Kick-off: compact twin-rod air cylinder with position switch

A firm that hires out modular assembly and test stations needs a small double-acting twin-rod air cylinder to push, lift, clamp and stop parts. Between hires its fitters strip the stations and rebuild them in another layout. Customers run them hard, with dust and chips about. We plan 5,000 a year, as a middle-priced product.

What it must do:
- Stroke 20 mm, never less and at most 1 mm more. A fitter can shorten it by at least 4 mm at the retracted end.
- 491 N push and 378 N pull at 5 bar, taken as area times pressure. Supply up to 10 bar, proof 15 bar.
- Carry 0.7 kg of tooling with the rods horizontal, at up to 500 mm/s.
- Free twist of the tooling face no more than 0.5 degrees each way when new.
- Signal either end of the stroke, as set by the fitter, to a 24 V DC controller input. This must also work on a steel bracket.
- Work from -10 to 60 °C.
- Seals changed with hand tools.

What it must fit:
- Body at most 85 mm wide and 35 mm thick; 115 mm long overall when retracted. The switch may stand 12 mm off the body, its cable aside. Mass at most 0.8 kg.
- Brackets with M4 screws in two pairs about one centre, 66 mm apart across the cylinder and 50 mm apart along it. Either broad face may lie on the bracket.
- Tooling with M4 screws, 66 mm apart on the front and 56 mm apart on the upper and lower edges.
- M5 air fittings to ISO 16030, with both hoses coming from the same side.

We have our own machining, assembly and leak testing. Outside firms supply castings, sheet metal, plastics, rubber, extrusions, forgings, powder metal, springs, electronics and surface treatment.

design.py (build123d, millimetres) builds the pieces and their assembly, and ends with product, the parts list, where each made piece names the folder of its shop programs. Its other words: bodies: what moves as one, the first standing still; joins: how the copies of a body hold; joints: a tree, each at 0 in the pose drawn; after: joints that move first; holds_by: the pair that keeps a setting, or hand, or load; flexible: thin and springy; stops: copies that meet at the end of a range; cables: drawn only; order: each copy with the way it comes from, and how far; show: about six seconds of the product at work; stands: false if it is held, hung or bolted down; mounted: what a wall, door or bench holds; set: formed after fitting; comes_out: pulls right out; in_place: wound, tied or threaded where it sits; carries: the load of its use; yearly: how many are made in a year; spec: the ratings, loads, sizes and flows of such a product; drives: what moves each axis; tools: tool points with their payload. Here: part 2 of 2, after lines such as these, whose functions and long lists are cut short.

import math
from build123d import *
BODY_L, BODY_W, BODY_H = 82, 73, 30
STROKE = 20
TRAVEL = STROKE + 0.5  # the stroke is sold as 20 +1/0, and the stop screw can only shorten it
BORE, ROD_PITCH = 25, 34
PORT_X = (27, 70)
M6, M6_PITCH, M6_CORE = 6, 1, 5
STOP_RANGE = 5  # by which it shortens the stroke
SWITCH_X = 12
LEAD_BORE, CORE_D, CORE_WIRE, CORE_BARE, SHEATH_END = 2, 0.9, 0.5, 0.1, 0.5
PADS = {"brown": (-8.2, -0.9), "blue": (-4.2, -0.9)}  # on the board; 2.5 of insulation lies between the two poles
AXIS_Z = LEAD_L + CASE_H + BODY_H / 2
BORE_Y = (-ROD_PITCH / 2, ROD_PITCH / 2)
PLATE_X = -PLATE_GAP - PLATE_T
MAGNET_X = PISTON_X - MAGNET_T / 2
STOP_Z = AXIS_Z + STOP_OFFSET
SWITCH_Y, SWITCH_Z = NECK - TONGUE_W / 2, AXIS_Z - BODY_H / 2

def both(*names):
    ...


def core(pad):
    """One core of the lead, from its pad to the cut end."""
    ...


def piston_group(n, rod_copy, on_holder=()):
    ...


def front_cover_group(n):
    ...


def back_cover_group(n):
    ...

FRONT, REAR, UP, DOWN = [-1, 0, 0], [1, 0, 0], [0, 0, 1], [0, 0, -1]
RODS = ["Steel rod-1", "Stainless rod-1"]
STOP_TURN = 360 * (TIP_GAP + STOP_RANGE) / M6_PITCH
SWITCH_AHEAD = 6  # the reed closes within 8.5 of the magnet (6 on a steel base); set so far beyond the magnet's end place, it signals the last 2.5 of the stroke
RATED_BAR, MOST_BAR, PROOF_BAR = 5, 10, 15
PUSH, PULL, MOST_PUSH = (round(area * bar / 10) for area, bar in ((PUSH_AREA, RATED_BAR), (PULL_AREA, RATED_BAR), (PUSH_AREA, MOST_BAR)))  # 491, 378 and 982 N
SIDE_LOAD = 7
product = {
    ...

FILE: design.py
    "joints": [
        {"name": "stroke", "type": "slide", "on": "frame", "moves": "slide", "at": [PLATE_X, 0, AXIS_Z], "axis": FRONT, "range": [0, TRAVEL]},
        # The range is the rated adjustment; no stop ends it, and five turns further the screw comes out
        {"name": "stop screw", "type": "screw", "on": "frame", "moves": "stop", "at": [0, 0, STOP_Z], "axis": FRONT, "pitch": M6_PITCH, "range": [0, STOP_TURN],
         "after": {"stroke": TRAVEL}, "holds_by": ["Lock nut-1", "Body-1"]},
        {"name": "lock nut", "type": "screw", "on": "stop", "moves": "lock", "at": [0, 0, STOP_Z], "axis": REAR, "pitch": M6_PITCH, "range": [0, STOP_TURN],
         "after": {"stroke": TRAVEL, "stop screw": STOP_TURN}, "holds_by": ["Lock nut-1", "Body-1"]},
        # The groove is open at both ends; the screw, at 0.15 N m, holds the switch with about 90 N
        {"name": "switch", "type": "slide", "on": "frame", "moves": "switch", "at": [SWITCH_X, SWITCH_Y, SWITCH_Z], "axis": REAR, "range": [0, BODY_L - 2 * SWITCH_X],
         "comes_out": True, "holds_by": ["Slot nut-1", "Body-1"]},
    ],
    # With the stroke shortened, the TPU tip is the stop. By estimate, 0.13 J on top of the pull at 10 bar squeezes it by 0.7 of its 4 mm,
    # at 9.4 MPa; this is still to be tested.
    "stops": [
        {"joint": "stroke", "at": 0, "between": ["Piston-1", "Rear bumper-1"]},
        {"joint": "stroke", "at": TRAVEL, "between": ["Front bumper-1", "Front cover-1"]},
        {"joint": "stop screw", "at": 0, "between": ["Lock nut-1", "Body-1"]},
        {"joint": "lock nut", "at": STOP_TURN, "between": ["Lock nut-1", "Body-1"]},
    ],
    # Rated and peak are the push at 5 and 10 bar; the pull is 77% of each
    "drives": [{"joint": "stroke", "by": ["Body-1", "Piston-1"], "rated": PUSH, "peak": MOST_PUSH, "speed": 500, "brake": False}],
    "tools": [{"on": "End plate-1", "at": [PLATE_X, 0, AXIS_Z], "payload_kg": 0.7}],
    # Air, 1.5 to 10 bar from the host's five-port valve: the rear port extends the plate and the front port retracts it.
    # The host's dump valve is the emergency stop, and its guard keeps fingers from behind the plate; there is no motor, brake or fan.
    # Signal, the only rail: 24 V DC from the controller, 100 mA at most (the switch is rated 5 to 240 V, 10 W).
    # The switch is fully potted; the host fuses its circuit and earths the body through the mounting bolts.
    # Brown core to J1.1, reed contact, Zener diode with the lamp across it, J1.2, blue core to the controller's input.
    "cables": [{"d": CORE_D, "finish": f"{colour} plastic", "through": core(pad)} for colour, pad in PADS.items()],
    "order": [
        {"put": ["Body-1"]},
        *[step for n in (1, 2) for step in (front_cover_group(n), {"put": [f"@front cover {n}"], "from": FRONT, "travel": 30})],
        {"put": ["Circlip-1", "Circlip-2"], "from": FRONT, "travel": 6},
        piston_group(1, RODS[0]),
        {"put": ["@piston 1"], "from": REAR, "travel": 100},  # a fitting cone in the rod's thread leads the flats through the rod seal
        piston_group(2, RODS[1], ["Magnet-1", "Magnet washer-1"]),
        {"put": ["@piston 2"], "from": REAR, "travel": 100},
        *[step for n in (1, 2) for step in (back_cover_group(n), {"put": [f"@back cover {n}"], "from": REAR, "travel": 14})],
        {"put": ["Circlip-3", "Circlip-4"], "from": REAR, "travel": 6},
        {"group": "stop", "steps": [{"put": ["Stop screw-1"]}, {"put": ["Stop tip-1"], "from": FRONT, "travel": 5}, {"put": ["Lock nut-1"], "from": REAR, "travel": 16}]},
        {"put": ["@stop"], "from": FRONT, "travel": 22},
        {"put": ["End plate-1"], "from": FRONT, "travel": 10},
        {"put": both("Plate screw"), "from": FRONT, "travel": 20},
        {"group": "lead", "steps": [{"put": ["Lead-1"]}, {"put": ["Crimp sleeve-1"], "from": DOWN, "travel": 20}]},
        {"group": "circuit", "steps": [{"put": ["Switch board-1"]}, {"put": ["Reed contact-1"], "from": UP, "travel": 4}, {"put": ["Lamp-1"], "from": DOWN, "travel": 5},
                                       {"put": ["@lead"], "from": DOWN, "travel": 4}]},
        # The soldered lead is threaded out through the collar, and draws the board in after it
        {"group": "switch", "steps": [{"put": ["Switch case-1"]}, {"put": ["@circuit"], "from": UP, "travel": 30}, {"put": ["Potting-1"], "in_place": "poured"}]},
        {"put": ["Slot nut-1"], "from": REAR, "travel": 80},
        {"put": ["@switch"], "from": DOWN, "travel": 8},
        {"put": ["Switch screw-1"], "from": DOWN, "travel": 14},
    ],
    "show": [
        {"move": {"stroke": TRAVEL}, "seconds": 0.7},
        {"move": {"switch": MAGNET_X - TRAVEL - SWITCH_AHEAD - SWITCH_X}, "seconds": 0.8},
        {"light": True, "seconds": 0.4},
        {"light": False, "move": {"stroke": 0}, "seconds": 0.7},
        {"move": {"stroke": TRAVEL}, "seconds": 0.7},
        {"light": True, "move": {"stop screw": STOP_TURN, "lock nut": STOP_TURN}, "seconds": 1.4},
        {"light": False, "move": {"stroke": STOP_RANGE}, "seconds": 0.6},
        {"move": {"stroke": TRAVEL}, "seconds": 0.6},
        {"light": True, "seconds": 0.3},
    ],
    "carries": [{"on": ["End plate-1"], "newtons": SIDE_LOAD}],
    "stands": False,
    "mounted": ["Body-1"],
    "spec": {
        "size": [BODY_L - PLATE_X, BODY_W, AXIS_Z + BODY_H / 2],
        "grams": 690,
        "volts": 24,
        "mates": [["Body-1", "M5"], ["End plate-1", "M4"]],
        "work": [{"drive": "stroke", "by": "fluid", "out": "stroke", "travel": STROKE, "newtons": PULL, "rated": PUSH}],
        "loads": [{"in": "Body-1", "bar": PROOF_BAR}, {"joint": "stroke", "newtons": MOST_PUSH}],
        # From each port to the far bore's chamber
        "flows": [{"of": "air", "bar": MOST_BAR, "in": [x, 2 - BODY_W / 2, AXIS_Z], "out": [x, BORE_Y[1] - BORE / 2 + 0.5, AXIS_Z], "bore": 2} for x in PORT_X],
    },
}
